**Product:** a brushless servo motor with encoder and leads, for the belt drives of parcel sorters

**Who and why**
- A parcel carrier builds and runs its own sorters and pays for every repair.
- A failed sensor or lead should cost a workshop visit, not a motor.

**Volume and cost**
- 5,000 a year
- Works cost: 170 euros at most

**Performance**
- 60 V DC drive: 7.7 A continuous, 22 A for seconds
- 0.8 N m continuous up to 4,350 rpm; 2.4 N m peak
- Detent torque below 0.05 N m, for slow parcel alignment
- Shaft load: 80 N belt pull at mid-length, 30 N axial either way

**Fits the existing machine**
- Plain shaft 8 h6, 25 mm long; pilot 40 h8, 2 mm high; four M4 screws on a 52 mm square
- Drive inputs: three 5 V commutation signals 120 electrical degrees apart; 1,000-line encoder with index, RS-422; temperature signal, trip at 110 °C
- Plugs: six-pole latching, coding A for power and B for commutation; 15-pole D-sub with 4-40 thumbscrews for the encoder
- Leads at least 150 mm long. Power and commutation leads rub on the frame.

**Size and mass**
- Body within 75 mm square, 190 mm behind the mounting face
- A wall stands behind the motor: cables leave at one side, with entries within 15 mm of the flange's edge
- 2.7 kg at most
- A later version takes a holding brake, 45 mm across and 25 mm long, in the same housing

**Environment**
- Shaft level, dusty hall, air to 40 °C, IP41
- Bolted to an aluminium plate; allow 1 K/W from motor to air

**Repair**
- Encoder, commutation sensors and leads can be changed in the carrier's workshop with the rotor left in place
- No lubrication in service

---

**What belt and drive ask**

At 4,350 rpm (455 rad/s), 0.8 N m is 364 W at the shaft. The belt's 80 N acts 12.5 mm in front of the mounting face. The hard limits are the 60 V supply, which caps the winding's voltage at full speed, and the heat that the plate can carry away.

**Design decisions**

1. **The stator iron is the outer wall.** The alternative is a stack shrunk into an aluminium sleeve. It fits within 75 mm, but adds a long casting and a joint in the heat's way. I clamp a painted stack, 66 mm square and 75.1 mm long, between two end housings with four M4 x 100 screws. Their heads sit 34 mm deep in the front housing, so that they reach 7.9 mm into the rear one; at 31 mm they would reach only 4.9 mm. Recesses in the body's corners give room for the mounting screws: a 7 mm M4 head clears their flanks by 0.4 mm.

2. **Neodymium magnets, because of length.** Ferrite gives about a third of the flux, so the same torque would need some 225 mm of stack, more than the whole motor may have. Eight poles of 2.5 mm neodymium shells run in a 35 mm bore. The magnetic gap is 0.5 mm, of which a glass band takes 0.1.

3. **Nine turns on each of twelve teeth.** Tooth coils have short ends and can be needle wound. Four in series make 36 turns a phase, for an estimated 12.8 V between lines at 1,000 rpm: 55.7 V at full speed, which leaves 4.3 V to drive current. More turns would give more torque per ampere but use up that margin. Warm, I expect 0.115 N m/A: 0.885 N m at 7.7 A and 2.5 N m at 22 A. Wire of 1.0 mm carries 6.3 A rms in block commutation, or 8 A/mm².

4. **Three stepped cores against detents.** Eight poles and twelve slots give 24 detents a turn, 15° apart. Three 25 mm rotor cores stand 5° apart and largely cancel them. All three are one part with three keyways; each takes the shaft's key in another one. One press tool makes them all.

5. **Fixed bearing in front, floating one behind.** Their centres are 128.1 mm apart and the belt pulls 20 mm ahead of the front one. So the 6000 carries 80 x 148.1 / 128.1 = 92 N and the 608 carries 12 N. A wave washer pushes the shaft forward with 60 N, twice the 30 N that may push it in, so 30 N of preload stays on the front bearing, or some 17 N if the stack is half a sheet too long. A plate drawn up by three screws from the pilot's side clamps its outer ring. The C45 shaft sees most where its 8 mm end meets the journal: 80 N x 13.5 mm / 50.3 mm³ = 21 MPa in bending, and 2,400 N mm / 100.5 mm³ = 24 MPa in torsion.

6. **Aluminium die castings for the housings.** In cast iron they would weigh about 0.5 kg more and push the motor past 2.7 kg. At 5,000 a year, casting the deep rooms costs less than milling them; only the pilot, seats, faces, holes and the clearance round the rear winding are cut. The front housing is 51 mm long, to keep the brake's room free. Two slotted spring pins at each end centre the housings on the stack without play.

7. **Sensors timed by the parts.** Three Hall switches 30° apart are 120 electrical degrees apart with four pole pairs. They face an eight-pole ring whose hub is keyed in line with the rotor. The board's slots allow 4° of trim each way. Behind the ring sits a kit encoder, centred by two pins. An encoder with its own bearings would need a coupling and more length. The kit's disc must sit at the right height, so a shim of 0.4 to 1.8 mm is picked for each motor.

8. **Leads out of the top, plugs inside.** An M16 gland takes the power and Hall cables, an M12 gland the encoder cable. Rubber inserts grip the jackets, so no pull reaches the cores. Braid covers the two leads that rub. Inside, every lead ends in a plug or a ring terminal. The phase socket stands on the winding board and reaches through a window in the bearing wall, so no wire hinders closing the housing.

9. **Sheets of 0.5 mm, because of cost.** Thinner sheets would cut the iron loss, but 0.35 mm would mean about 214 stampings instead of 150. I accept an estimated 32 W in the iron, with 24 W in the copper and 4 W in the bearings. At 1 K/W that puts the housing at 40 + 60 = 100 °C. Encoder, wire plugs and gland seals are therefore bought for 120 °C or more.

**Making**

- Housings: A380, die cast, then milled and bored
- Laminations: M400-50A, stamped in a progressive die, bonded
- Slot liners: PET film, laser cut and folded hot
- End insulators: PA6-GF30 V0, moulded; one part for both ends saves a mould
- Coils: enamelled copper, wound on the teeth
- Winding and Hall boards: FR4
- Shaft: C45, turned, keyways milled, seats ground
- Rotor cores: sintered steel, bore ground
- Balance rings: brass, turned. Sensor hub: free-cutting steel, turned and broached
- Retaining plate: S355, stamped and tapped. Cover: 5052, stamped. Gasket: foam, die cut
- Bought: magnets, band, bearings, keys, encoder, sensor ring, shims, glands, cables, plugs and sockets, pins, circlip, washers, ring terminal, cable ties, hot-surface sign, screws and nuts

**Assembly**

1. Bond the stack. Fit liners and insulators, wind the coils, solder on the winding board, varnish.
2. Build the rotor on its shaft: front ring, key, cores, magnets, rear ring, band. Balance it. Add the retaining plate, bearings, circlip and the sensor hub's key.
3. Press the spring pins into both housings. Push the rotor into the front housing and tighten the three pilot screws.
4. Lower the stator over the rotor in a guiding jig. The balance rings stand 0.15 mm above the band and keep it off the teeth.
5. Fit the rear housing with its wave washer; tighten the tie screws crosswise.
6. Fit the Hall board, earth terminal, glands and leads, then the sensor ring, shim and encoder. Check the Hall timing against the back EMF.
7. Close the cover; stick the hot-surface sign on top of the stack; fit the outer plugs.

For service, four screws open the cover. The encoder comes out first, then the sensor hub, then the Hall board.

**Check against the brief**

The model doesn't have the guard that is named under heat, nor the Hall switches and thermistor on their board.

- Continuous torque: to be tested at 7.7 A, with hardly any reserve at full speed. Iron and bearings take about 0.08 of the 0.885 N m there, which leaves just over 0.80 N m. A stack 3 mm shorter would leave 0.77 N m and need about 8 A.
- Peak torque: to be tested; 22 A x 0.115 = 2.5 N m, with only 0.1 N m in reserve. About 200 W then warm the 0.14 kg of copper by some 4 K a second, too fast for a thermistor on the Hall board; the seconds allowed have to be worked out.
- 4,350 rpm on 60 V: to be tested; 55.7 V plus 2.3 V in a cold winding (0.30 ohm), 58 V in all.
- Detent torque: to be tested; estimate 0.02 N m.
- Shaft loads: met. The front bearing takes 92 N radial from the belt, some 2 N of the rotor's weight and at most 60 + 13 + 30 = 103 N axial, against a static rating of about 1.9 kN. Together they count as some 230 N, which at a dynamic rating of 4.6 kN gives about 30,000 h at full speed. The shaft's stresses, tripled for the sharp corner, make 3 x √(21² + 3 x 24²) = 140 MPa; C45 bears about 250 MPa in reversed bending.
- Machine and drive interfaces: met for shaft (8 h6 x 25), pilot (40 h8 x 2), holes (52 mm square), plugs and encoder (1,000 lines, RS-422). Commutation and temperature signals stay open until the switches and thermistor are placed on the Hall board.
- Size: met, at 66 mm square (limit 75), 172 mm to the cover's screw heads (190), and glands 12.9 mm above the flange's edge (15).
- Mass: met, 2.45 of 2.7 kg.
- Brake room: met, 45.8 mm between the guide ribs and 28 mm long, for 45 x 25.
- Leads: met; the shortest runs about 160 mm from gland to plug, against 150. How long the braid stands the rubbing is to be tested.
- Heat: to be tested; 100 °C against the 110 °C trip. Off its plate, the motor can't hold rated load for long. Bare metal this hot burns a hand at a touch, so a hot-surface sign sits on top of the stack. Where hands can reach the motor in the sorter, the sign isn't enough and protection is missed: there it also needs a perforated guard. How to hold one in the 4.5 mm that the 75 mm square leaves on each side, with openings for the leads and the mounting screws, has to be worked out, and how warm guard and housing then get has to be tested.
- IP41: to be tested. The shaft leaves through a 0.5 mm gap without a lip seal, which saves friction but relies on a level shaft.
- Repair: met by layout. A new encoder needs its shim gauged again, a new Hall board its timing checked, and a new lead gets its last plug after it is threaded through the gland. Changing the front bearing means drawing the rotor against its magnets, in the jig.
- No lubrication: met, with sealed, greased bearings; their grease's life at 100 °C must still be worked out.
- Cost: not costed; that must be done against the 170 euros before release. Die castings, 0.5 mm sheets, one core for three positions and one insulator for both ends serve it.

design.py (build123d, millimetres) builds the pieces and their assembly, and ends with product, the parts list, where each made piece names the folder of its shop programs. Its other words: bodies: what moves as one, the first standing still; joins: how the copies of a body hold; joints: a tree, each at 0 in the pose drawn; cables: drawn only; order: each copy with the way it comes from, and how far; show: about six seconds of the product at work; in_place: wound, tied or threaded where it sits; yearly: how many are made in a year; spec: the ratings, loads, sizes and flows of such a product; drives: what moves each axis; tools: tool points with their payload. Part 1 of 3:

FILE: design.py
"""Brushless servo motor BDM 774: 66 mm flange, 60 V, 7.7 A, 4350 rpm, with Hall sensors, encoder and three leads."""
import functools
import math

from build123d import *

# The motor's pieces are drawn as seen from the rear: z runs back along the shaft, y is up.

# ---- Outline of housings and stack
FLANGE = 66
FLANGE_T = 5.5
FLANGE_R = 4.5
FLAT_HALF = 20.2  # where a flat would meet the flank of a corner recess
RECESS_ROOT = 22.8  # where the two flanks of a recess would meet
EDGE_R = 3.5
ROOT_R = 3
FRONT_L = 51
STATOR_T, PACK_SHEETS, PACK_SEAM = 0.5, (78, 72), 0.1  # two bonded packs of sheets, and the glued seam between them
STACK_L = round(sum(PACK_SHEETS) * STATOR_T + PACK_SEAM, 1)  # held to within half a sheet
REAR_L = 41.5
STACK_END = FRONT_L + STACK_L

# ---- Mounting face: pilot 40 h8, four holes for M4 on a 52 square, shaft 8 h6 x 25
PILOT_D = 40
PILOT_H = 2
MOUNT_PITCH = 52
MOUNT_D = 4.4
SHAFT_D = 8
SHAFT_OUT = 25
SHAFT_HOLE_D = 9  # reamed in line with the bearing seat: the pilot is cut from it

# ---- Screws and dowels
M3, M3_CLEAR, M4, M4_CLEAR = 3, 3.4, 4, 4.5
LOBE = (16, 28)  # the middle of a lobe beside a corner recess
TIE_SINK_D = 7.4
TIE_SINK_DEPTH = 34
TIE_L = 100
TIE_TAP_DEPTH = 10
DOWEL_D, DOWEL_L, DOWEL_DEPTH, DOWEL_HOLE_DEPTH = 3, 10, 6, 7
DOWEL_WALL, DOWEL_TAPER, DOWEL_SLOT = 0.6, 0.6, 0.36  # slotted spring pin ISO 8752, as fitted
PILOT_SCREW_R = 17.5
PILOT_SCREW_ANGLES = (60, 180, 300)
PILOT_SCREW_L = 12
NOTCH_D = TIE_SINK_D
HEAD_SINK_D, HEAD_SINK_DEPTH = 6.2, 2.5
WALL_SCREW_L, ENCODER_SCREW_L, COVER_SCREW_L = 5, 6, 8
M3_TAP_DEPTH = 7.5
TAP_RUNOUT = 2  # drilled depth past a blind thread
DRILL_POINT = 140
LEAD_IN = 0.4

# ---- Die castings
STOCK = 0.5
OUTER_DRAFT, INNER_DRAFT, BOSS_DRAFT = 0.5, 1.4, 3
ROOM_FLAT, ROOM_EDGE, ROOM_ROOT, ROOM_BOSS = 29.9, 17.8, 20.6, 26  # the room's mouth, about 3 inside the outline
BOSS_R = 3.6
CAST_R = 0.6
TIE_BOSS_D, TIE_BOSS_TOP, TIE_STEP_D = 10, 33.5, 9.6  # a narrower step carries each boss on past its counterbore's floor
FRONT_FLOOR = 4
RIB_W, RIB_TOP = 2.4, 9
GUIDE_R, GUIDE_W, GUIDE_TOP, GUIDE_PLAY = 24.7, 3.6, 38, 0.2  # three tapered ribs lead the retaining plate to its screws
GUIDE_ANGLES = (0, 120, 240)

# ---- Bearings: 6000 fixed at the front, 608 floating at the rear
FRONT_BEARING = dict(bore=10, outer=26, width=8, ring=15.1)
REAR_BEARING = dict(bore=8, outer=22, width=7, ring=12.5)
FRONT_BEARING_Z = 3.5
FRONT_HUB_Z = FRONT_BEARING_Z + FRONT_BEARING["width"]
FRONT_HUB_D, HUB_FACE_D = 32, 44
HUB_FACE_Z = FRONT_HUB_Z - 0.2  # the bearing stands proud, so that the plate clamps its outer ring
CLIP_ROOM_D, CLIP_ROOM_Z = 21, 0.5
SEAT_PLAY = 0.01  # H6
JOURNAL_PRESS = 0.005  # k5
PLATE_R, PLATE_ARM_R, PLATE_ARM_W, PLATE_T = 23.5, 26.2, 16, 3
PLATE_BORE, PLATE_RELIEF_D, PLATE_END_PLAY = 14, 17, 0.7  # the countersink clears the bearing's inner ring
CLIP_T, CLIP_GROOVE_D, CLIP_GROOVE_W = 1, 9.6, 1.1  # DIN 471 10 x 1
WAVE_OD, WAVE_ID, WAVE_T, WAVE_H, WAVE_FREE = 21.8, 16.2, 0.3, 1.6, 2.8

# ---- Inside of the rear housing, from its front face
WALL_FRONT, WALL_BACK = 15, 17  # the bearing wall
REAR_HUB_D, REAR_HUB_Z = 28, 5.5
RELIEF_D, RELIEF_DEPTH = 57, 13.5  # the drafted bosses are milled back, clear of the end insulator and the winding board
REAR_BEARING_Z = 6
POCKET_FLOOR = REAR_BEARING_Z + REAR_BEARING["width"] + WAVE_H
REAR_HOLE_D = 12  # bored with the bearing pocket: the encoder's pin holes are cut from it
WINDOW_PLAY = 1  # round the phase socket
BOARD_Z = 19
BOARD_PILOT_D = 15
BOARD_SCREW_R, BOARD_SCREW_ANGLES = 18.5, (220, 320)
EARTH_AT, EARTH_ANGLE = (22, 9), 125
PROP_R, PROP_D = 21, 4  # under the board's tab
POST_PITCH, POST_R, POST_Z = 46, 3, 33.3  # the encoder's 1.812 inch bolt circle
PIN_PITCH, PIN_D, PIN_L, PIN_PLAY, PIN_HOLE_DEPTH = 54, 2, 2.5, 0.03, 4  # the encoder's two centring pins
GLAND_WALL = 27.8  # inner face of the wall that carries the glands
COVER_INSET, COVER_T = 0.5, 2
LAND_D, LAND_H = 5, 1  # the cover is screwed down on four lands, which leave the gasket its room
GASKET_T, GASKET_OPENING = 1.5, 44
RIM_Z = REAR_L - LAND_H

# ---- Glands, M16 x 1.5 and M12 x 1.5
GLAND_Z = 30.5
GLAND_PITCH, GLAND_THREAD_L, GLAND_SCREW_PITCH = 1.5, 5, 0.75
GLAND_HEX_H, GLAND_BODY_H, GLAND_TOP_Z, GLAND_H = 2.5, 9, 10.2, 13
GLAND_SEAL_Z, GLAND_SEAL_H = 1, 4
SPOT_Y = 32.4  # spot faces for the glands' sealing washers
SEAL_WASHER_T, SEAL_WASHER_FREE = 0.5, 0.6  # squeezed and free
BRAID_D, CABLE_D = 6.4, 5.8
POWER_CABLE_D, HALL_CABLE_D, BRAID_T = 5.2, 3.8, 0.25  # the jacketed cables inside the braids
HALL_HOLE_X, POWER_HOLE_X = -3.1, 2.4  # in the large gland's insert
HALL_MOUTH_X, POWER_MOUTH_X = -3.4, 3
LARGE_GLAND = dict(x=-9, thread=16, hex=17, barrel=16.8, screw=14.5, top=14.6, bore=11, neck=10.5, spot=20, holes=((HALL_HOLE_X, HALL_CABLE_D), (POWER_HOLE_X, POWER_CABLE_D)))
SMALL_GLAND = dict(x=10, thread=12, hex=13, barrel=12.2, screw=10, top=10.5, bore=7.5, neck=7.5, spot=16, holes=((0, CABLE_D),))

# ---- Stator
GROOVE_W, GROOVE_DEPTH = 1, 0.5
SIGN_SIDE, SIGN_T = 25, 0.2  # the hot-surface sign, on the stack's upper flat
SLOTS = 12
SLOT_ANGLE = 360 / SLOTS
BORE_D = 35
TOOTH_W, TOOTH_TIP, TOOTH_NECK, TOOTH_ROOT = 4.6, 18.2, 19, 27  # width, and places along the tooth
SLOT_OPENING, SLOT_R = 3.2, 0.5  # three wires wide, for a winding needle of 2.2
LINER_T, LINER_R, LINER_LIP, LINER_OVERHANG = 0.25, 0.5, 1, 2
LINER_L = STACK_L + 2 * LINER_OVERHANG
RIM_IN, RIM_OUT, RIM_H = 26.6, 28.1, 10.5  # the end insulator
PLINTH_H, PLINTH_IN, PLINTH_PLAY = LINER_OVERHANG + 0.3, 17.6, 0.1  # it carries the teeth on between the liners' ends
CHEEK_T, CHEEK_W, CHEEK_H = 1, 6.2, 4.5
TAB_W, TAB_L = 3, 2.5
CLEAT_R, CLEAT_W, CLEAT_ANGLES = 26.85, 2.5, (28, 148, 238)  # three cleats on the rim place the winding board
WIRE_D, WIRE_PITCH, FIRST_TURN = 1, 1.1, 25.9  # bare, over the enamel, and along the tooth
INNER_LAYER = TOOTH_W / 2 + LINER_T + WIRE_PITCH / 2
LAYER_PITCH = WIRE_PITCH * math.sin(math.radians(60))
# Each layer: its turns, its first turn in pitches from the root, its way, the pitches that a turn gains across the front, and how far its ends stand out
LAYERS = ((6, 0, -1, 0, 0), (3, 3.5, 1, 1, 1))
TAIL_L = 13

# ---- Winding board, on the rear insulator's rim, and its socket for the phases
WINDING_BOARD_D, WINDING_BOARD_BORE, TAIL_HOLE_D, PHASE_HOLE_D, CLEAT_PLAY = 55.2, 31, 1.3, 1.8, 0.1
PHASE_R, PHASE_ANGLE = 21, 76
PHASE_L, PHASE_W, PHASE_H, PHASE_PITCH, PHASE_PIN_D, PHASE_PIN_PROUD = 11.9, 5.2, 9, 3.5, 1.6, 1
PHASE_WALL, PHASE_DEPTH, PHASE_GRIP_H, PHASE_CUP_DEPTH = 0.7, 6, 4.5, 3
PHASE_CONTACT_D, PHASE_MATING = 2.6, 4.5

# ---- Rotor
POLES = 8
POLE_ANGLE = 360 / POLES
MAGNET_L = 25  # and the length of each of the three cores
SKEW = 5  # from core to core: a third of the 15 degrees between two detents
KEYWAY_ANGLES = (SKEW - 3 * POLE_ANGLE, 0, 3 * POLE_ANGLE - SKEW)  # in every core; each takes the key in another one
CORE_L = len(KEYWAY_ANGLES) * MAGNET_L
MAGNET_OD, CORE_D, CORE_SEAT_D = 34, 29, 12
MAGNET_GAP, GLUE = 3.6, 0.03  # a magnet covers 0.73 of its pole, where the cogging is least
CORE_RIB_H = 0.6
CORE_LAND = 0.15  # the flat at the foot of the bore's lead-in
CORE_PLAY, RING_PRESS = 0.05, 0.03
CORE_KEY = dict(w=3, length=68, depth=1.8, hub=1.4, shaft=CORE_SEAT_D, z=FRONT_L + CORE_L / 2)  # DIN 6885 section, as is the hub's
BAND_T = 0.1
RING_D, RING_T, RING_CHAMFER = 34.5, 3, 0.5  # the rings stand above the band, and keep it off the stator's teeth as the rotor goes in
ABUTMENT_D, COLLAR_D, NECK_D, TAIL_D = 13, 16, 10, 6
JOURNAL_START = 1
COLLAR_START = FRONT_HUB_Z + PLATE_T + PLATE_END_PLAY
TAIL_START = STACK_END + BOARD_Z
TAIL_END = 36
SHAFT_END = STACK_END + TAIL_END
SHAFT_CHAMFER = 0.5
CENTRE_D, END_TAP_DEPTH, END_SCREW_L = 3.6, 5.5, 6

# ---- Hall sensors and encoder, from the rear housing's front face
BOARD_D, BOARD_T, BOARD_BORE = 34, 1.6, 15.6
BOARD_EAR_W, BOARD_SLOT_W, BOARD_SLOT_SPAN = 9, 3.2, 8
HALL_R, HALL_ANGLES = 10.5, (240, 270, 300)  # in line with three teeth, so that they switch where the voltages between lines pass zero
SOCKET_R, SOCKET_ANGLE = 18.5, 145
SOCKET_TAB_W, SOCKET_TAB_R = 14, 22.5
SOCKET_L, SOCKET_W, SOCKET_H, SOCKET_PITCH, SOCKET_POLES = 10.75, 4.25, 4.05, 1.25, 6  # the sizes of JST GH
PLUG_PROUD, PLUG_GRIP = 3.25, 0.02
SENSOR_OD, SENSOR_ID, SENSOR_T = 25, 16, 1.5
SENSOR_PEG_R, SENSOR_PEG_D, SENSOR_PEG_H, SENSOR_PEG_PLAY = 10, 2, 1.2, 0.1
SENSOR_HUB_D, SENSOR_HUB_L, SENSOR_FLANGE_T, SENSOR_PILOT_H = 10, 9.5, 3.7, 1.2  # the ring clears the board's parts with the thickest shim
SENSOR_HUB_PLAY, KEY_PLAY = 0.02, 0.02
HUB_KEY = dict(w=2, length=8, depth=1.2, hub=1, shaft=TAIL_D, z=TAIL_START + SENSOR_HUB_L / 2)
ENCODER_D, ENCODER_H, ENCODER_WALL, ENCODER_EAR_T = 28, 7.7, 1.2, 1.7
ENCODER_HUB_D, ENCODER_DISC_D, ENCODER_FLOOR = 10, 22, 1.2
SHIM_D, SHIM_T, SHIM_PLAY = 12, 1, 0.06  # DIN 988
ENCODER_HUB_Z = BOARD_Z + SENSOR_HUB_L + SHIM_T  # it stops on the shim, which is picked to put the disc in the middle of its fork
END_ROOM = 0.8  # the shaft's end stays off the hub's floor with the thinnest shim
END_SCREW_Z = TAIL_END + END_ROOM + ENCODER_FLOOR
ENCODER_PLUG_X, ENCODER_PLUG_Y, ENCODER_PLUG_Z = 6, 12.5, 4
ENCODER_PLUG_L, ENCODER_PLUG_W, ENCODER_PLUG_H, ENCODER_PITCH, ENCODER_POLES = 11.2, 3, 5.5, 1.25, 8
LUG_T, LUG_D, LUG_BARREL_D, LUG_BARREL_X, LUG_BARREL_L = 0.75, 5.7, 3.3, 4.2, 4.8  # the earth's ring terminal
LOCK_ID, LOCK_OD, LOCK_T = 3.1, 6.2, 0.8  # DIN 127 B
PHASE_WIRE_D, SIGNAL_WIRE_D, CORE_WIRE_D = 1.8, 0.9, 0.8

# ---- D-sub, shell size A (15 poles), in a hood
DSUB_SCREW_PITCH, DSUB_W, DSUB_FLANGE_W, DSUB_FLANGE_T = 33.3, 39.2, 12.5, 0.8
DSUB_SHELL_L, DSUB_SHELL_W, DSUB_SHELL_H = 26, 9.2, 5.9
DSUB_PIN_PITCH, DSUB_ROW_PITCH = 2.74, 2.84
HOOD_W, HOOD_TOP_W, HOOD_T, HOOD_H, HOOD_SHOULDER, HOOD_WALL = 27.6, 18, 15, 32, 22, 1.5
HOOD_EAR_H, HOOD_LIP_W, HOOD_LIP_H = 7, 20, 2.5
HOOD_COLLAR_D, HOOD_COLLAR_H = 11, 1.5
HOOD_SCREW_PITCH, HOOD_SCREW_Z, HOOD_SCREW_D, HOOD_SCREW_L, HOOD_SINK = 17, 19.5, 2.5, 12, 2.4
THUMB_D, THUMB_NECK_D, THUMB_KNOB_D, THUMB_KNOB_Z, THUMB_TOP, THUMB_TIP = 2.85, 2.1, 4.4, 26, 38.5, 4.5  # thread 4-40 UNC

# ---- Latching plugs, six poles, in hoods
PLUG_W, PLUG_T, PLUG_H = 18.6, 11, 20
PRONG_W, PRONG_L = 3, 8.5
SILO_D = 4.6  # room round each pin for the mating socket's sleeve
CODE_W, CODE_H = 1.5, 1  # the coding rib, behind one prong or the other
PLUG_NECK_H, PLUG_PITCH, BARREL_DEPTH = 4.5, 5, 6
PLUG_HOOD_Z, PLUG_HOOD_TOP, PLUG_HOOD_TOP_W, PLUG_NECK_TOP = 25.5, 39, 8, 46.5
PLUG_TIE_Z = 42.8
TIE_W, TIE_T, TIE_HEAD = 2.5, 0.9, (4.2, 4, 2.8)
BITE = 0.3  # how far a tie or a hood's collar squeezes its lead

# ---- Where the motor lies, and where the plugs hang on their leads
MOTOR = Plane((0, 0, FLANGE / 2), x_dir=(-1, 0, 0), z_dir=(0, 1, 0)).location
REAR = MOTOR * Pos(0, 0, STACK_END)
DSUB = Location((74, 65, 34), (-30, 14, 5))
POWER_PLUG = Location((105, 25, 25), (-37, 2, 23))
HALL_PLUG = Location((103, 44, 20), (-44, 7, 28))
BUNDLE = Pos(38, 156, 100) * Rot(0, 0, 62) * Rot(0, 5, 0) * Rot(96, 0, 0)
BUNDLE_R = 3.75  # from the bundle's middle to each lead's


def polar(radius, angle):
    return radius * math.cos(math.radians(angle)), radius * math.sin(math.radians(angle))


def turned(point, angle):
    x, y = polar(1, angle)
    return point[0] * x - point[1] * y, point[0] * y + point[1] * x


TIES = [turned(LOBE, a) for a in (0, 90, 180, 270)]
SPARE_LOBES = [turned((-LOBE[0], LOBE[1]), a) for a in (0, 90, 180, 270)]
DOWELS = SPARE_LOBES[::2]
COVER_SCREWS = TIES[1::2] + SPARE_LOBES[1::2]
MOUNTS = [turned((MOUNT_PITCH / 2, MOUNT_PITCH / 2), a) for a in (0, 90, 180, 270)]
PILOT_SCREWS = [polar(PILOT_SCREW_R, a) for a in PILOT_SCREW_ANGLES]
BOARD_SCREWS = [polar(BOARD_SCREW_R, a) for a in BOARD_SCREW_ANGLES]
POSTS = [(-POST_PITCH / 2, 0), (POST_PITCH / 2, 0)]
PINS = [(-PIN_PITCH / 2, 0), (PIN_PITCH / 2, 0)]
PHASE_PLACE = Rot(0, 0, PHASE_ANGLE - 90) * Pos(0, PHASE_R)
PHASE_PINS = [(k * PHASE_PITCH, 0) for k in (-1, 0, 1)]
ON_FLOOR = (Align.CENTER, Align.CENTER, Align.MIN)


# ================================================================ Housings
def outline_corners(inset=0):
    """The body's twelve corners before rounding: x, y and the radius of each."""
    lean = math.atan2(RECESS_ROOT - FLAT_HALF, FLANGE / 2 - RECESS_ROOT)
    flat, edge = FLANGE / 2 - inset, FLAT_HALF - inset * math.tan(math.pi / 4 - lean / 2)
    root = RECESS_ROOT - inset / (math.cos(lean) + math.sin(lean))
    quarter = [((flat, edge), EDGE_R - inset), ((root, root), ROOT_R + inset), ((edge, flat), EDGE_R - inset)]
    return [(*turned(point, a), r) for a in (0, 90, 180, 270) for point, r in quarter]


def room_corners(bosses, roof=ROOM_FLAT):
    """The mouth of a housing's room: it follows the outline, and leaves a boss in the lobes named."""
    corners = []
    for k in range(4):
        lobes = []
        for side, centre, flat in ((1, SPARE_LOBES[k - 1], roof if k == 1 else ROOM_FLAT), (-1, TIES[k], roof if k == 0 else ROOM_FLAT)):
            boss = LOBE[0] - BOSS_R
            lobe = [(flat, boss, 1.6), (ROOM_BOSS, boss, BOSS_R)] if centre in bosses else [(flat, ROOM_EDGE, 2)]
            lobes.append([(*(x, y)[::side], r) for x, y, r in lobe][::side])
        corners += [(*turned(c, 90 * k), c[2]) for c in [*lobes[0], (ROOM_ROOT, ROOM_ROOT, ROOT_R + 1), *lobes[1]]]
    return corners


def rounded(corners):
    """A face through corners (x, y, radius)."""
    with BuildSketch() as face:
        Polygon(*[c[:2] for c in corners], align=None)
        for x, y, r in corners:
            if r:
                fillet(face.vertices().sort_by_distance((x, y, 0))[0], r)
    return face.sketch


def drafted(sketch, z, to, angle):
    """The sketch at height z, drawn out to another height and narrowing by the angle."""
    way = (0, 0, math.copysign(1, to - z))
    with BuildPart() as prism:
        extrude(Pos(0, 0, z) * sketch, amount=abs(to - z), dir=way)
        draft([f for f in prism.faces() if abs(f.normal_at().Z) < 0.5], Plane((0, 0, z), z_dir=way), angle)
    return prism.part


def peg(d, z, to, angle=BOSS_DRAFT, at=(0, 0)):
    """A round boss or core from z to another height, where its diameter is d."""
    foot = d / 2 + abs(to - z) * math.tan(math.radians(angle))
    return Solid.make_cone(foot, d / 2, abs(to - z), Plane((*at, z), z_dir=(0, 0, to - z)))


def hole(d, depth, place, lead_in=0.0):
    """A blind hole with its drill point, from the place downward."""
    point = d / 2 / math.tan(math.radians(DRILL_POINT / 2))
    mouth = [(d / 2 + lead_in, 0), (d / 2, -lead_in)] if lead_in else [(d / 2, 0)]
    return place * spun([(0, 0), *mouth, (d / 2, -depth), (0, -depth - point)])


def tapped_hole(d, pitch, depth, place):
    """A blind thread, and the tap drill's run-out under it."""
    core = (d - pitch) / 2
    bottom = -depth - TAP_RUNOUT
    return place * spun([(0, 0), (d / 2, 0), (d / 2, -depth), (core, -depth), (core, bottom), (0, bottom - core / math.tan(math.radians(DRILL_POINT / 2)))])


def spun(profile):
    """A solid of revolution through points (radius, z)."""
    with BuildPart() as solid:
        with BuildSketch(Plane.XZ):
            Polygon(*profile, align=None)
        revolve(axis=Axis.Z)
    return solid.part


def floor_edges(part, z):
    return [e for f in part.faces().filter_by(Plane.XY) if abs(f.center().Z - z) < 1e-4 for e in f.edges()]


def front_room():
    """The core of the front housing. It leaves 45 x 25 free for the series' optional brake"""
    with BuildPart() as room:
        add(drafted(rounded(room_corners(TIES + DOWELS)), FRONT_L + STOCK, FRONT_FLOOR, INNER_DRAFT))
        for at in TIES:  # wider bosses round the counterbores
            add(peg(TIE_BOSS_D, 0, TIE_BOSS_TOP, INNER_DRAFT, at), mode=Mode.SUBTRACT)
        add(peg(FRONT_HUB_D, 0, FRONT_HUB_Z + STOCK), mode=Mode.SUBTRACT)
        with BuildSketch(mode=Mode.PRIVATE) as bosses:
            with PolarLocations(PILOT_SCREW_R - 2, 3, PILOT_SCREW_ANGLES[0]):
                SlotCenterToCenter(4, 2 * BOSS_R + 0.6)
        for boss in bosses.faces():
            add(drafted(boss, FRONT_FLOOR - 1, FRONT_HUB_Z + STOCK, BOSS_DRAFT), mode=Mode.SUBTRACT)
        with BuildSketch(Plane.YZ, mode=Mode.PRIVATE) as rib:
            with Locations((0, FRONT_FLOOR - 1)):
                Trapezoid(RIB_W + 0.6, RIB_TOP - FRONT_FLOOR + 1, 90 - BOSS_DRAFT, align=(Align.CENTER, Align.MIN))
        for k in range(3):
            extrude(Rot(0, 0, 60 * k) * rib.sketch, amount=FLANGE / 2, both=True, mode=Mode.SUBTRACT)
        fillet(floor_edges(room.part, FRONT_FLOOR), CAST_R)
        with BuildSketch(mode=Mode.PRIVATE) as guides:
            with PolarLocations(GUIDE_R + 4, len(GUIDE_ANGLES), GUIDE_ANGLES[0]):
                SlotCenterToCenter(8, GUIDE_W + 2 * (FRONT_HUB_Z - FRONT_FLOOR + 1) * math.tan(math.radians(INNER_DRAFT)))
        for guide in guides.faces():
            add(drafted(guide, FRONT_FLOOR - 1, GUIDE_TOP, INNER_DRAFT), mode=Mode.SUBTRACT)
            fillet([e for e in room.edges(Select.NEW) if e.bounding_box().size.Z > RIB_TOP], CAST_R)
        for at in TIES:
            add(peg(TIE_STEP_D, TIE_BOSS_TOP - 3, TIE_SINK_DEPTH + 2.5, INNER_DRAFT, at), mode=Mode.SUBTRACT)
    return room.part


@functools.cache
def front_casting():
    """The front housing as it leaves the die, which parts behind the flange."""
    seat = FRONT_BEARING["outer"]
    with BuildPart() as casting:
        with BuildSketch(mode=Mode.PRIVATE) as flange:
            RectangleRounded(FLANGE, FLANGE, FLANGE_R)
        add(drafted(flange.sketch, FLANGE_T, -STOCK, 2))
        add(drafted(rounded(outline_corners()), FLANGE_T, FRONT_L + STOCK, OUTER_DRAFT))
        add(peg(PILOT_D + 2 * STOCK, 0, -PILOT_H))
        add(front_room(), mode=Mode.SUBTRACT)
        add(peg(seat - 3 * STOCK, FRONT_HUB_Z + 1, FRONT_BEARING_Z + STOCK, 2), mode=Mode.SUBTRACT)
        add(peg(CLIP_ROOM_D, FRONT_BEARING_Z + 1, CLIP_ROOM_Z, 5), mode=Mode.SUBTRACT)
        fillet(floor_edges(casting.part, CLIP_ROOM_Z), CAST_R)
        add(peg(SHAFT_HOLE_D - 3 * STOCK, CLIP_ROOM_Z + 1, -PILOT_H, 4), mode=Mode.SUBTRACT)
        for at in TIES:
            add(peg(TIE_SINK_D - 2.4, -STOCK, TIE_SINK_DEPTH - 2 * STOCK, 1.7, at), mode=Mode.SUBTRACT)
        for at in PILOT_SCREWS:
            add(peg(HEAD_SINK_D - 3 * STOCK, -PILOT_H, HEAD_SINK_DEPTH - STOCK, 5, at), mode=Mode.SUBTRACT)
        fillet(floor_edges(casting.part, HEAD_SINK_DEPTH - STOCK) + floor_edges(casting.part, TIE_SINK_DEPTH - 2 * STOCK), CAST_R)
    return casting.part


def make_front_housing():
    seat = (FRONT_BEARING["outer"] + SEAT_PLAY) / 2
    with BuildPart() as housing:
        add(front_casting())
        split(bisect_by=Plane.XY.offset(FRONT_L), keep=Keep.BOTTOM)
        add(spun([(FLANGE, 0), (PILOT_D / 2, 0), (PILOT_D / 2, LEAD_IN - PILOT_H), (PILOT_D / 2 - LEAD_IN, -PILOT_H), (FLANGE, -PILOT_H)]), mode=Mode.SUBTRACT)
        with Locations((0, 0, HUB_FACE_Z)):
            Cylinder(HUB_FACE_D / 2, 2 * STOCK, align=ON_FLOOR, mode=Mode.SUBTRACT)
        add(spun([(0, FRONT_BEARING_Z), (seat, FRONT_BEARING_Z), (seat, HUB_FACE_Z - LEAD_IN), (seat + LEAD_IN, HUB_FACE_Z), (0, HUB_FACE_Z)]), mode=Mode.SUBTRACT)
        with Locations(Plane.XY.offset(-PILOT_H).rotated((180, 0, 0))):
            Hole(SHAFT_HOLE_D / 2)
        with Locations(*[Plane((*at, -PILOT_H), z_dir=(0, 0, -1)) for at in PILOT_SCREWS]):
            Hole(NOTCH_D / 2, PILOT_H)
            CounterBoreHole(M3_CLEAR / 2, HEAD_SINK_D / 2, PILOT_H + HEAD_SINK_DEPTH, PILOT_H + FRONT_HUB_Z)
        with Locations(*[Plane((*at, 0), z_dir=(0, 0, -1)) for at in TIES]):
            CounterBoreHole(M4_CLEAR / 2, TIE_SINK_D / 2, TIE_SINK_DEPTH)
        with Locations(*MOUNTS):
            Hole(MOUNT_D / 2)
        for at in DOWELS:
            add(hole(DOWEL_D, DOWEL_HOLE_DEPTH, Pos(*at, FRONT_L), LEAD_IN), mode=Mode.SUBTRACT)
    return housing.part


def rear_room():
    """The core of the sensor room"""
    with BuildPart() as room:
        add(drafted(rounded(room_corners(COVER_SCREWS, GLAND_WALL)), REAR_L + STOCK, WALL_BACK, INNER_DRAFT))
        add(peg(BOARD_PILOT_D, WALL_FRONT, BOARD_Z + BOARD_T), mode=Mode.SUBTRACT)
        for at in [*BOARD_SCREWS, EARTH_AT]:
            add(peg(2 * POST_R, WALL_FRONT, BOARD_Z, 5, at), mode=Mode.SUBTRACT)
        add(peg(PROP_D, WALL_FRONT, BOARD_Z, 5, polar(PROP_R, SOCKET_ANGLE)), mode=Mode.SUBTRACT)
        with BuildSketch(mode=Mode.PRIVATE) as posts:
            with PolarLocations(POST_PITCH / 2 + 5, 2):
                SlotCenterToCenter(10, 2 * POST_R + 1.2)
        for post in posts.faces():
            add(drafted(post, WALL_FRONT, POST_Z + STOCK, 2), mode=Mode.SUBTRACT)
        fillet(floor_edges(room.part, WALL_BACK), CAST_R)
    return room.part


def winding_room():
    """The core of the room for the end windings"""
    with BuildPart() as room:
        add(drafted(rounded(room_corners(TIES + DOWELS)), -STOCK, WALL_FRONT, INNER_DRAFT + 1))
        add(peg(REAR_HUB_D, WALL_BACK, REAR_HUB_Z - STOCK), mode=Mode.SUBTRACT)
        fillet(floor_edges(room.part, WALL_FRONT), CAST_R)
    return room.part


@functools.cache
def rear_casting():
    """The rear housing as it leaves the die, which parts at the front face."""
    with BuildPart() as casting:
        add(drafted(rounded(outline_corners()), -STOCK, REAR_L + STOCK, OUTER_DRAFT))
        add([winding_room(), rear_room()], mode=Mode.SUBTRACT)
        add(peg(REAR_BEARING["outer"] - 3 * STOCK, REAR_HUB_Z - 1, POCKET_FLOOR - STOCK, 2), mode=Mode.SUBTRACT)
        add(peg(REAR_HOLE_D - 2 * STOCK, POCKET_FLOOR - 1, BOARD_Z + BOARD_T), mode=Mode.SUBTRACT)
        with BuildSketch(mode=Mode.PRIVATE) as window:
            with Locations(PHASE_PLACE):
                RectangleRounded(PHASE_L + 2 * WINDOW_PLAY, PHASE_W + 2 * WINDOW_PLAY, 1.5)
        add(drafted(window.sketch, WALL_FRONT, WALL_BACK, 5), mode=Mode.SUBTRACT)
    return casting.part


def gland_place(gland):
    return Plane((gland["x"], SPOT_Y, GLAND_Z), x_dir=(1, 0, 0), z_dir=(0, 1, 0)).location


def make_rear_housing():
    seat = (REAR_BEARING["outer"] + SEAT_PLAY) / 2
    forward = Rot(180, 0, 0)
    with BuildPart() as housing:
        add(rear_casting())
        split(bisect_by=Plane.XY, keep=Keep.TOP)
        split(bisect_by=Plane.XY.offset(RIM_Z), keep=Keep.BOTTOM)
        with Locations(*[(*at, RIM_Z) for at in COVER_SCREWS]):
            Cylinder(LAND_D / 2, LAND_H, align=ON_FLOOR)
        add(spun([(0, POCKET_FLOOR), (seat, POCKET_FLOOR), (seat, REAR_HUB_Z + LEAD_IN), (seat + LEAD_IN, REAR_HUB_Z), (REAR_HUB_D / 2 + 1, REAR_HUB_Z),
                  (REAR_HUB_D / 2 + 1, 0), (0, 0)]), mode=Mode.SUBTRACT)
        Hole(REAR_HOLE_D / 2)
        add(tube(RELIEF_D, WINDING_BOARD_BORE, RELIEF_DEPTH), mode=Mode.SUBTRACT)
        for at in TIES:
            add(tapped_hole(M4, 0.7, TIE_TAP_DEPTH, Pos(*at) * forward), mode=Mode.SUBTRACT)
        for at in DOWELS:
            add(hole(DOWEL_D, DOWEL_HOLE_DEPTH, Pos(*at) * forward, LEAD_IN), mode=Mode.SUBTRACT)
        for at in COVER_SCREWS:
            add(tapped_hole(M3, 0.5, M3_TAP_DEPTH, Pos(*at, REAR_L)), mode=Mode.SUBTRACT)
        for at in POSTS:
            with Locations((*at, POST_Z)):
                Cylinder(6, 2 * STOCK, align=ON_FLOOR, mode=Mode.SUBTRACT)
            add(tapped_hole(M3, 0.5, M3_TAP_DEPTH, Pos(*at, POST_Z)), mode=Mode.SUBTRACT)
        for at in PINS:
            add(hole(PIN_D, PIN_HOLE_DEPTH, Pos(*at, POST_Z), LEAD_IN), mode=Mode.SUBTRACT)
        with Locations(*[(*at, BOARD_Z) for at in [*BOARD_SCREWS, EARTH_AT]]):
            Cylinder(M3 / 2, BOARD_Z - WALL_FRONT, align=(Align.CENTER, Align.CENTER, Align.MAX), mode=Mode.SUBTRACT)
        for gland in (LARGE_GLAND, SMALL_GLAND):
            with Locations(gland_place(gland)):
                Cylinder(gland["spot"] / 2, 1, align=ON_FLOOR, mode=Mode.SUBTRACT)
                Hole(gland["thread"] / 2, GLAND_THREAD_L + 1.5)
    return housing.part


def plate_corners():
    """Three notched arms, with a bulge for a screw between each two."""
    notch = GUIDE_W / 2 + GUIDE_PLAY
    half = [(GUIDE_R - notch, notch, notch - 0.1), (PLATE_ARM_R, notch, PLATE_T / 2), (PLATE_ARM_R, PLATE_ARM_W / 2, PLATE_T)]
    third = [*[(x, -y, r) for x, y, r in reversed(half)], *half, (*polar(PLATE_R, PILOT_SCREW_ANGLES[0]), 15)]
    return [(*turned(c, a), c[2]) for a in GUIDE_ANGLES for c in third]


def make_retaining_plate():
    """Clamps the front bearing's outer ring. It is captive between that and the shaft's collar, and its notches run down the housing's guides"""
    with BuildPart() as plate:
        extrude(rounded(plate_corners()), amount=PLATE_T)
        with Locations(Plane.XY.rotated((180, 0, 0))):
            CounterSinkHole(PLATE_BORE / 2, PLATE_RELIEF_D / 2, counter_sink_angle=90)
        with Locations(*PILOT_SCREWS):
            Hole(M3 / 2)
    return plate.part


def make_rear_cover():
    """A flat lid over the sensor room"""
    with BuildPart() as cover:
        with BuildSketch():
            add(rounded(outline_corners(COVER_INSET)))
            with Locations(*COVER_SCREWS):
                Circle(M3_CLEAR / 2, mode=Mode.SUBTRACT)
        extrude(amount=COVER_T)
    return cover.part


def make_gasket():
    """Closed-cell foam, drawn at its free thickness; the cover squeezes it by a third"""
    with BuildPart() as gasket:
        with BuildSketch():
            add(rounded(outline_corners(COVER_INSET)))
            Circle(GASKET_OPENING / 2, mode=Mode.SUBTRACT)
            with Locations(*COVER_SCREWS):
                Circle(LAND_D / 2, mode=Mode.SUBTRACT)
        extrude(amount=GASKET_T)
    return gasket.part


# ================================================================ Stator
def slot_point(along, across):
    """A point of the tooth below a slot, for a slot that lies along x."""
    return turned((along, across), -SLOT_ANGLE / 2)


def slot_corners():
    """A slot along x, from inside the bore: x, y and the radius of each corner."""
    half = math.radians(SLOT_ANGLE / 2)
    tip = ((TOOTH_TIP - SLOT_OPENING / 2 * math.sin(half)) / math.cos(half), -SLOT_OPENING / 2)
    side = [(BORE_D / 2 - 1.5, -SLOT_OPENING / 2, SLOT_R / 2), (*tip, SLOT_R / 2), (*slot_point(TOOTH_NECK, TOOTH_W / 2), SLOT_R), (*slot_point(TOOTH_ROOT, TOOTH_W / 2), SLOT_R)]
    return [*side, (TOOTH_ROOT / math.cos(half), 0, SLOT_R), *[(x, -y, r) for x, y, r in reversed(side)]]


def stack_corners():
    """The body's outline, with a groove in the middle of each flat."""
    groove = [(FLANGE / 2, -GROOVE_W / 2 - 0.1, 0.25), (FLANGE / 2 - GROOVE_DEPTH - 0.1, 0, 0.25), (FLANGE / 2, GROOVE_W / 2 + 0.1, 0.25)]
    body = outline_corners()
    return [c for k in range(4) for c in [*[(*turned(g, 90 * k), g[2]) for g in groove], *body[3 * k:3 * k + 3]]]


def make_stator_lamination():
    slot = rounded(slot_corners())
    with BuildPart() as sheet:
        with BuildSketch():
            add(rounded(stack_corners()))
            Circle(BORE_D / 2, mode=Mode.SUBTRACT)
            with PolarLocations(0, SLOTS, SLOT_ANGLE / 2):
                add(slot, mode=Mode.SUBTRACT)
            with Locations(*TIES):
                Circle(M4_CLEAR / 2, mode=Mode.SUBTRACT)
            with Locations(*SPARE_LOBES):
                Circle(DOWEL_D / 2, mode=Mode.SUBTRACT)
        extrude(amount=STATOR_T)
    return sheet.part


def make_hot_sign():
    """A warning triangle. Its black print isn't drawn"""
    with BuildPart() as sign:
        extrude(rounded([(*polar(SIGN_SIDE / math.sqrt(3), a), 1.5) for a in (90, 210, 330)]), amount=SIGN_T, dir=(0, 0, 1))
    return sign.part


def lip_angle():
    """How far the underside of a tooth's tip turns away from its flank."""
    along, across = turned(slot_corners()[1], SLOT_ANGLE / 2)
    return math.degrees(math.atan2(across - TOOTH_W / 2, TOOTH_NECK - along))


def liner_corners(inset):
    """The end of a lip, the corner at its root and the back corner of the slot liner, so far inside its outer face."""
    back = slot_point(TOOTH_ROOT, TOOTH_W / 2)[0] - inset
    across, half = TOOTH_W / 2 + inset, math.radians(SLOT_ANGLE / 2)
    mitre = inset * math.tan(math.radians(lip_angle() / 2))
    inward, out = polar(LINER_LIP - mitre, lip_angle())
    neck = TOOTH_NECK + mitre
    return slot_point(neck - inward, across + out), slot_point(neck, across), slot_point((back - across * math.sin(half)) / math.cos(half), across)


def make_slot_liner():
    """A channel of polyester film between the coils and the iron, whose lips cover the teeth's tips. It stands out at both ends of the stack"""
    (lip_out, neck_out, back_out), (lip_in, neck_in, back_in) = liner_corners(0), liner_corners(LINER_T)
    half = [(*back_in, LINER_R), (*neck_in, SLOT_R - LINER_T), (*lip_in, 0), (*lip_out, 0), (*neck_out, SLOT_R), (*back_out, LINER_R + LINER_T)]
    with BuildPart() as liner:
        extrude(rounded(half + [(x, -y, r) for x, y, r in reversed(half)]), amount=LINER_L, dir=(0, 0, 1))
    return liner.part


def make_end_insulator():
    """A cored crown and a cheek for each coil, on a plinth that the liners overlap; the crowns hold the liners endwise. Tabs enter the slots' bottoms"""
    crown_r, apex = INNER_LAYER - WIRE_D / 2, TOOTH_ROOT / math.cos(math.radians(SLOT_ANGLE / 2)) - 0.05
    back = liner_corners(0)[-1][0] + 0.05
    shoulder = apex - TAB_W / 2 * math.tan(math.radians(SLOT_ANGLE / 2))
    lean = (RIM_H - PLINTH_H) * math.tan(math.radians(1))
    with BuildPart() as tooth:
        with BuildSketch():
            with Locations((PLINTH_IN, 0)):
                RectangleRounded(RIM_OUT - 0.3 - PLINTH_IN, TOOTH_W - 2 * PLINTH_PLAY, 0.3, align=(Align.MIN, Align.CENTER))
        extrude(amount=PLINTH_H)
        with BuildSketch(Plane.YZ.offset(TOOTH_TIP)):
            with Locations((0, PLINTH_H)):
                Circle(crown_r)
                Rectangle(2 * crown_r, crown_r, align=(Align.CENTER, Align.MAX), mode=Mode.SUBTRACT)
        extrude(amount=RIM_IN + 0.5 - TOOTH_TIP)
        cheek = [(TOOTH_TIP - 0.2, -CHEEK_W / 2, 0.3), (TOOTH_TIP + CHEEK_T, -CHEEK_W / 2, 0.3), (TOOTH_TIP + CHEEK_T, CHEEK_W / 2, 0.3), (TOOTH_TIP - 0.2, CHEEK_W / 2, 0.3)]
        add(drafted(rounded(cheek), PLINTH_H, PLINTH_H + CHEEK_H, 1))
        with BuildSketch(mode=Mode.PRIVATE) as hollow:
            with Locations(((TOOTH_NECK + RIM_IN) / 2, 0)):
                SlotOverall(RIM_IN - TOOTH_NECK - 0.6, 2)
        add(drafted(hollow.sketch, 0, PLINTH_H + 1, 2), mode=Mode.SUBTRACT)
    with BuildPart() as insulator:
        with BuildSketch():
            Circle(RIM_OUT)
            RegularPolygon(back, SLOTS, major_radius=False, mode=Mode.SUBTRACT)
        extrude(amount=PLINTH_H)
        add(spun([(RIM_IN, PLINTH_H), (RIM_OUT, PLINTH_H), (RIM_OUT - lean, RIM_H), (RIM_IN + lean, RIM_H)]))
        with PolarLocations(0, SLOTS):
            add(tooth.part)
        with BuildSketch():
            with PolarLocations(0, SLOTS, SLOT_ANGLE / 2):
                Polygon((back, -TAB_W / 2), (shoulder, -TAB_W / 2), (apex, 0), (shoulder, TAB_W / 2), (back, TAB_W / 2), align=None)
        extrude(amount=-TAB_L)
        with BuildSketch(Plane.XY.offset(RIM_H)):
            with Locations(*[Rot(0, 0, a) * Pos(CLEAT_R, 0) for a in CLEAT_ANGLES]):
                RectangleRounded(1.05, CLEAT_W, 0.5, align=(Align.MIN, Align.CENTER))
        extrude(amount=BOARD_T)
    return insulator.part


def coil_runs():
    """The wire's straight runs beside a tooth that lies along x, in the order of winding: x, y, and z at the front and the rear end, from the crown at the front."""
    runs = []
    for layer, (turns, first, way, gain, lift) in enumerate(LAYERS):
        for k in range(turns):
            runs += [(FIRST_TURN + (way * k + ahead - first) * WIRE_PITCH, side * (INNER_LAYER + layer * LAYER_PITCH), lift) for side, ahead in ((1, 0), (-1, gain))]
    ends = [TAIL_L - PLINTH_H, *[lift for _, _, lift in runs[2:]], TAIL_L - PLINTH_H]
    return [(x, y, -lift, STACK_L + 2 * PLINTH_H + end) for (x, y, lift), end in zip(runs, ends)]


def make_coil():
    """Nine turns of enamelled wire, needle wound on the insulated tooth. Two coils leave a lane of 2.8 in their slot. Both tails are stripped"""
    runs = coil_runs()
    with BuildPart() as coil:
        with BuildLine() as wire:
            for k, (x, y, front, rear) in enumerate(runs):
                run = Line((x, y, rear), (x, y, front)) if k % 2 == 0 else Line((x, y, front), (x, y, rear))
                if k + 1 < len(runs):
                    TangentArc(run @ 1, (*runs[k + 1][:2], (run @ 1).Z), tangent=run % 1)
        with BuildSketch(Plane((*runs[0][:2], runs[0][3]))):
            Circle(WIRE_D / 2)
        sweep(path=wire.wire())
    return coil.part


def coil_tails(tooth):
    """Where the start and the end of that tooth's coil rise."""
    return [turned(coil_runs()[k], tooth * SLOT_ANGLE) for k in (0, -1)]


def make_winding_board():
    """The 24 tails are soldered into it. Its copper joins the four coils of each phase in series, and the phases in a star"""
    with BuildPart() as board:
        with BuildSketch():
            Circle(WINDING_BOARD_D / 2)
            Circle(WINDING_BOARD_BORE / 2, mode=Mode.SUBTRACT)
            with Locations(*[Rot(0, 0, a) * Pos(CLEAT_R - CLEAT_PLAY, 0) for a in CLEAT_ANGLES]):
                RectangleRounded(3, CLEAT_W + 2 * CLEAT_PLAY, 0.5 + CLEAT_PLAY, align=(Align.MIN, Align.CENTER), mode=Mode.SUBTRACT)
            with Locations(*[tail for tooth in range(SLOTS) for tail in coil_tails(tooth)]):
                Circle(TAIL_HOLE_D / 2, mode=Mode.SUBTRACT)
            with Locations(*[PHASE_PLACE * Pos(*pin) for pin in PHASE_PINS]):
                Circle(PHASE_HOLE_D / 2, mode=Mode.SUBTRACT)
        extrude(amount=BOARD_T)
    return board.part


def make_phase_socket():
    """A keyed three-pole header, which reaches through the bearing wall"""
    with BuildPart() as socket:
        Box(PHASE_L, PHASE_W, PHASE_H, align=ON_FLOOR)
        add(Pos(0, 0, PHASE_H - PHASE_DEPTH) * keyed_block(PHASE_L - 2 * PHASE_WALL, PHASE_W - 2 * PHASE_WALL, PHASE_DEPTH, -PLUG_GRIP), mode=Mode.SUBTRACT)
        with Locations(*PHASE_PINS):
            Hole(PHASE_PIN_D / 2)
    return socket.part


def make_phase_pin():
    below = BOARD_T + PHASE_PIN_PROUD
    with BuildPart() as pin:
        with Locations((0, 0, -below)):
            Cylinder(PHASE_PIN_D / 2, below + PHASE_H - PHASE_DEPTH + PHASE_MATING, align=ON_FLOOR)
        chamfer(pin.edges().filter_by(GeomType.CIRCLE), 0.3)
    return pin.part


def make_phase_plug():
    with BuildPart() as plug:
        add(keyed_block(PHASE_L - 2 * PHASE_WALL, PHASE_W - 2 * PHASE_WALL, PHASE_DEPTH))
        with Locations((0, 0, PHASE_DEPTH)):
            Box(PHASE_L, PHASE_W, PHASE_GRIP_H, align=ON_FLOOR)
        with Locations(*PHASE_PINS):
            Hole(PHASE_CONTACT_D / 2)
    return plug.part


def make_phase_contact():
    """A sleeve for the pin, and a solder cup for the wire. Its spring isn't drawn"""
    pin, wire, outer, top = PHASE_PIN_D / 2, PHASE_WIRE_D / 2, PHASE_CONTACT_D / 2, PHASE_DEPTH + PHASE_GRIP_H
    return spun([(0, PHASE_MATING + 0.5), (pin, PHASE_MATING + 0.5), (pin, 0), (outer, 0), (outer, top), (wire, top), (wire, top - PHASE_CUP_DEPTH), (0, top - PHASE_CUP_DEPTH)])


# ================================================================ Rotor
def shaft_steps():
    """Each step of the shaft: its diameter, and where it begins and ends."""
    core_start, core_end, journal = FRONT_L - RING_T, FRONT_L + CORE_L + RING_T + LEAD_IN, STACK_END + REAR_BEARING_Z
    return [(SHAFT_D, -SHAFT_OUT, JOURNAL_START), (FRONT_BEARING["bore"] + JOURNAL_PRESS, JOURNAL_START, FRONT_HUB_Z), (ABUTMENT_D, FRONT_HUB_Z, COLLAR_START),
            (COLLAR_D, COLLAR_START, core_start), (CORE_SEAT_D, core_start, core_end), (NECK_D, core_end, journal),
            (REAR_BEARING["bore"] + JOURNAL_PRESS, journal, TAIL_START), (TAIL_D, TAIL_START, SHAFT_END)]


def step_chamfer(d):
    return {SHAFT_D: SHAFT_CHAMFER, NECK_D: LEAD_IN / 2}.get(d, LEAD_IN)


def shaft_profile():
    """The shaft's outline (radius, z) from front to rear, with a lead-in on each step."""
    points = []
    for d, start, end in shaft_steps():
        c = step_chamfer(d)
        if d == COLLAR_D:
            points += [(d / 2 - c, start), (d / 2, start + c), (d / 2, end - c), (d / 2 - c, end)]
        elif start < COLLAR_START:
            points += [(d / 2 - c, start), (d / 2, start + c), (d / 2, end)]
        else:
            points += [(d / 2, start), (d / 2, end - c), (d / 2 - c, end)]
    return points


def key_seat(key):
    """The floor of a keyway: both lie on the side of +x, under the middle of a north pole."""
    return Plane((key["shaft"] / 2 - key["depth"], 0, key["z"]), x_dir=(0, 0, 1), z_dir=(1, 0, 0)).location


def make_shaft():
    """A plain output end. Behind it come two journals, the keyed seats of core and sensor hub, and a tapped centre hole"""
    with BuildPart() as shaft:
        add(spun([(0, -SHAFT_OUT), *shaft_profile(), (CENTRE_D / 2, SHAFT_END), (0, SHAFT_END - CENTRE_D / 2 / math.tan(math.radians(30)))]))
        add(tapped_hole(M3, 0.5, END_TAP_DEPTH, Pos(0, 0, SHAFT_END)), mode=Mode.SUBTRACT)
        with Locations((0, 0, FRONT_BEARING_Z - CLIP_GROOVE_W)):
            Cylinder(COLLAR_D / 2, CLIP_GROOVE_W, align=ON_FLOOR, mode=Mode.SUBTRACT)
            Cylinder(CLIP_GROOVE_D / 2, CLIP_GROOVE_W, align=ON_FLOOR)
        for key in (CORE_KEY, HUB_KEY):
            with BuildSketch(Plane(key_seat(key))):
                SlotOverall(key["length"], key["w"])
            extrude(amount=key["w"], mode=Mode.SUBTRACT)
    return shaft.part


def parallel_key(key):
    with BuildPart() as bar:
        with BuildSketch():
            SlotOverall(key["length"], key["w"])
        extrude(amount=key["w"])
        chamfer(bar.edges().filter_by(Plane.XY), 0.2)
    return bar.part


def make_core_key():
    return parallel_key(CORE_KEY)


def make_hub_key():
    return parallel_key(HUB_KEY)


def core_keyways():
    """The corners of each keyway, from inside the bore."""
    half, top = (CORE_KEY["w"] + CORE_PLAY) / 2, CORE_SEAT_D / 2 + CORE_KEY["hub"]
    corners = [(CORE_SEAT_D / 2 - 1, -half), (top, -half), (top, half), (CORE_SEAT_D / 2 - 1, half)]
    return [[(*turned(c, a), 0.25) for c in corners] for a in KEYWAY_ANGLES]


def core_corners():
    """The core's outline: a round seat for each magnet, and a rib between two seats."""
    margin, rib = 9, MAGNET_GAP / 2 - 0.05  # the angle from a rib's middle to the seat, half the rib's width
    foot = (CORE_D / 2 - rib * math.sin(math.radians(margin))) / math.cos(math.radians(margin))
    top = CORE_D / 2 + CORE_RIB_H
    ribbed = [(*turned(p, POLE_ANGLE / 2), 0.25) for p in ((foot, -rib), (top, -rib), (top, rib), (foot, rib))]
    pole = [(CORE_D / 2 / math.cos(math.radians(POLE_ANGLE / 2 - margin)), 0, CORE_D / 2), *ribbed]
    return [(*turned(c, k * POLE_ANGLE), c[2]) for k in range(POLES) for c in pole]


def make_rotor_core():
    """Pressed from iron powder in one piece, so that ribs and keyways stand true to each other. The ribs between the poles place the magnets"""
    bore = (CORE_SEAT_D + CORE_PLAY) / 2
    foot = bore + CORE_LAND
    with BuildPart() as core:
        with BuildSketch():
            add(rounded(core_corners()))
            Circle(bore, mode=Mode.SUBTRACT)
            add([rounded(keyway) for keyway in core_keyways()], mode=Mode.SUBTRACT)
        extrude(amount=MAGNET_L)
        for end in (Pos(), Pos(0, 0, MAGNET_L) * Rot(180, 0, 0)):
            add(end * spun([(0, 0), (foot + LEAD_IN, 0), (foot, LEAD_IN), (0, LEAD_IN)]), mode=Mode.SUBTRACT)
    return core.part

def arc_magnet():
    with BuildPart() as magnet:
        with BuildSketch() as shell:
            Circle(MAGNET_OD / 2)
            Circle(CORE_D / 2 + GLUE, mode=Mode.SUBTRACT)
            with PolarLocations(0, POLES, POLE_ANGLE / 2):
                Rectangle(MAGNET_OD, MAGNET_GAP, align=(Align.MIN, Align.CENTER), mode=Mode.SUBTRACT)
        extrude(shell.faces().sort_by(Axis.X)[-1], amount=MAGNET_L)
        chamfer(magnet.edges().filter_by(Axis.Z).filter_by(lambda e: abs(e.center().Y) > 1), 0.3)
    return magnet.part


def make_north_magnet():
    return arc_magnet()


def make_south_magnet():
    return arc_magnet()


def tube(outer, inner, length, edge=0.0):
    with BuildPart() as ring:
        with BuildSketch():
            Circle(outer / 2)
            Circle(inner / 2, mode=Mode.SUBTRACT)
        extrude(amount=length)
        if edge:
            chamfer(ring.edges().filter_by(GeomType.CIRCLE), edge)
    return ring.part


def make_magnet_band():
    return tube(MAGNET_OD + 2 * BAND_T, MAGNET_OD, CORE_L)


def make_balance_ring():
    return tube(RING_D, CORE_SEAT_D - RING_PRESS, RING_T, RING_CHAMFER)


def ball_row(bearing, play=0.0):
    """The balls, drawn as one ring that dips into the inner raceway"""
    ball = bearing["width"] / 4
    return Pos(0, 0, bearing["width"] / 2) * Torus(bearing["ring"] / 2 + ball - 0.7, ball + play, mode=Mode.PRIVATE)


def inner_ring(bearing):
    with BuildPart() as ring:
        add(tube(bearing["ring"], bearing["bore"], bearing["width"], 0.3))
        add(ball_row(bearing, 0.05), mode=Mode.SUBTRACT)
    return ring.part


def outer_ring(bearing):
    """The outer ring with its two seals, which lie a little below its faces."""
    r, seal, rim, w = bearing["outer"] / 2, bearing["ring"] / 2 + 0.3, bearing["outer"] / 2 - 2, bearing["width"]
    with BuildPart() as ring:
        add(spun([(seal, 0.3), (rim, 0.3), (rim, 0), (r - 0.3, 0), (r, 0.3), (r, w - 0.3), (r - 0.3, w), (rim, w), (rim, w - 0.3), (seal, w - 0.3)]))
        add(ball_row(bearing))
    return ring.part


def make_front_bearing_inner():
    return inner_ring(FRONT_BEARING)


def make_front_bearing_outer():
    return outer_ring(FRONT_BEARING)


def make_rear_bearing_inner():
    return inner_ring(REAR_BEARING)


def make_rear_bearing_outer():
    return outer_ring(REAR_BEARING)


def make_circlip():
    inner = CLIP_GROOVE_D / 2
    with BuildPart() as ring:
        with BuildSketch():
            with Locations((0, 0.36)):
                Circle(inner + 1.44)
            with Locations((0, -0.6 * inner)):
                Rectangle(8.4, 2 * inner, align=(Align.CENTER, Align.MAX))
            Circle(inner + 3.3, mode=Mode.INTERSECT)
            Circle(inner, mode=Mode.SUBTRACT)
            Rectangle(2.4, 3 * inner, align=(Align.CENTER, Align.MAX), mode=Mode.SUBTRACT)
            with Locations((-2.7, -6), (2.7, -6)):
                Circle(0.75, mode=Mode.SUBTRACT)
        extrude(amount=CLIP_T)
    return ring.part


def make_wave_washer():
    """Drawn at its working height, where it pushes with 60 N."""
    wave = (WAVE_H - WAVE_T) / 2
    rims = [Edge.make_spline([(*polar(d / 2, a), wave + wave * math.cos(math.radians(3 * a))) for a in range(0, 360, 10)], periodic=True) for d in (WAVE_ID, WAVE_OD)]
    with BuildPart() as washer:
        extrude(Face.make_surface_from_curves(*rims), amount=WAVE_T, dir=(0, 0, 1))
    return washer.part


# ================================================================ Sensors
def sensor_hub_profile():
    flange = SENSOR_HUB_L - SENSOR_FLANGE_T
    bore, pilot, c = (TAIL_D + SENSOR_HUB_PLAY) / 2, SENSOR_ID / 2 - GLUE, 0.3
    return [(bore, c), (bore + c, 0), (SENSOR_HUB_D / 2 - c, 0), (SENSOR_HUB_D / 2, c), (SENSOR_HUB_D / 2, flange - SENSOR_PILOT_H), (pilot - c, flange - SENSOR_PILOT_H),
            (pilot, flange - SENSOR_PILOT_H + c), (pilot, flange), (SENSOR_OD / 2 - 0.5, flange), (SENSOR_OD / 2 - 0.5, SENSOR_HUB_L), (bore, SENSOR_HUB_L)]


def make_sensor_hub():
    """Its key and the hole for the ring's peg lie in one line, which puts the ring's poles in line with the rotor's."""
    with BuildPart() as hub:
        add(spun(sensor_hub_profile()))
        Box(TAIL_D / 2 + HUB_KEY["hub"], HUB_KEY["w"] + KEY_PLAY, SENSOR_HUB_L, align=(Align.MIN, Align.CENTER, Align.MIN), mode=Mode.SUBTRACT)
        with Locations((SENSOR_PEG_R, 0)):
            Hole(SENSOR_PEG_D / 2)
    return hub.part


def make_sensor_magnet():
    """The peg stands behind the middle of a north pole."""
    with BuildPart() as ring:
        add(tube(SENSOR_OD, SENSOR_ID, SENSOR_T, 0.2))
        with Locations((SENSOR_PEG_R, 0, SENSOR_T)):
            Cylinder((SENSOR_PEG_D - SENSOR_PEG_PLAY) / 2, SENSOR_PEG_H, align=ON_FLOOR)
        chamfer(ring.edges().sort_by(Axis.Z)[-1], 0.3)
    return ring.part


def make_hall_board():
    """A ring with a tab for the socket, and two ears whose slots take up the two degrees by which the keys and the ring may be off."""
    with BuildPart() as board:
        with BuildSketch() as flat:
            with Locations(Rot(0, 0, SOCKET_ANGLE)):
                Circle(BOARD_D / 2)
                RectangleRounded(SOCKET_TAB_R, SOCKET_TAB_W, 1.5, align=(Align.MIN, Align.CENTER))
            arcs = [Edge.make_circle(BOARD_SCREW_R, start_angle=a - BOARD_SLOT_SPAN / 2, end_angle=a + BOARD_SLOT_SPAN / 2) for a in BOARD_SCREW_ANGLES]
            for arc in arcs:
                SlotArc(arc, BOARD_EAR_W)
            fillet([v for v in flat.vertices() if abs(math.hypot(v.X, v.Y) - BOARD_D / 2) < 0.001], 1)
            for arc in arcs:
                SlotArc(arc, BOARD_SLOT_W, mode=Mode.SUBTRACT)
            Circle(BOARD_BORE / 2, mode=Mode.SUBTRACT)
        extrude(amount=BOARD_T)
    return board.part


def keyed_block(length, width, height, play=0.0):
    """A plug's body, with a key rib on one side."""
    with BuildPart() as block:
        with BuildSketch():
            Rectangle(length + 2 * play, width + 2 * play)
            with Locations((0, width / 2)):
                Rectangle(2 + 2 * play, 0.6 + 2 * play)
        extrude(amount=height)
    return block.part


def make_hall_socket():
    with BuildPart() as socket:
        Box(SOCKET_L, SOCKET_W, SOCKET_H, align=ON_FLOOR)
        add(Pos(0, 0, 1) * keyed_block(SOCKET_L - 1.2, SOCKET_W - 1.3, SOCKET_H, -PLUG_GRIP), mode=Mode.SUBTRACT)
    return socket.part


def wire_plug(length, width, height, pitch, poles, wire):
    with BuildPart() as plug:
        add(keyed_block(length, width, height))
        with Locations((0, 0, height)):
            with GridLocations(pitch, 0, poles, 1):
                Hole(wire / 2 + 0.05, 1)
    return plug.part


def make_hall_plug():
    return wire_plug(SOCKET_L - 1.2, SOCKET_W - 1.3, SOCKET_H - 1 + PLUG_PROUD, SOCKET_PITCH, SOCKET_POLES, SIGNAL_WIRE_D)


ENCODER_SOCKET = Plane((ENCODER_PLUG_X, ENCODER_PLUG_Y + 1, ENCODER_PLUG_Z), x_dir=(1, 0, 0), z_dir=(0, 1, 0)).location
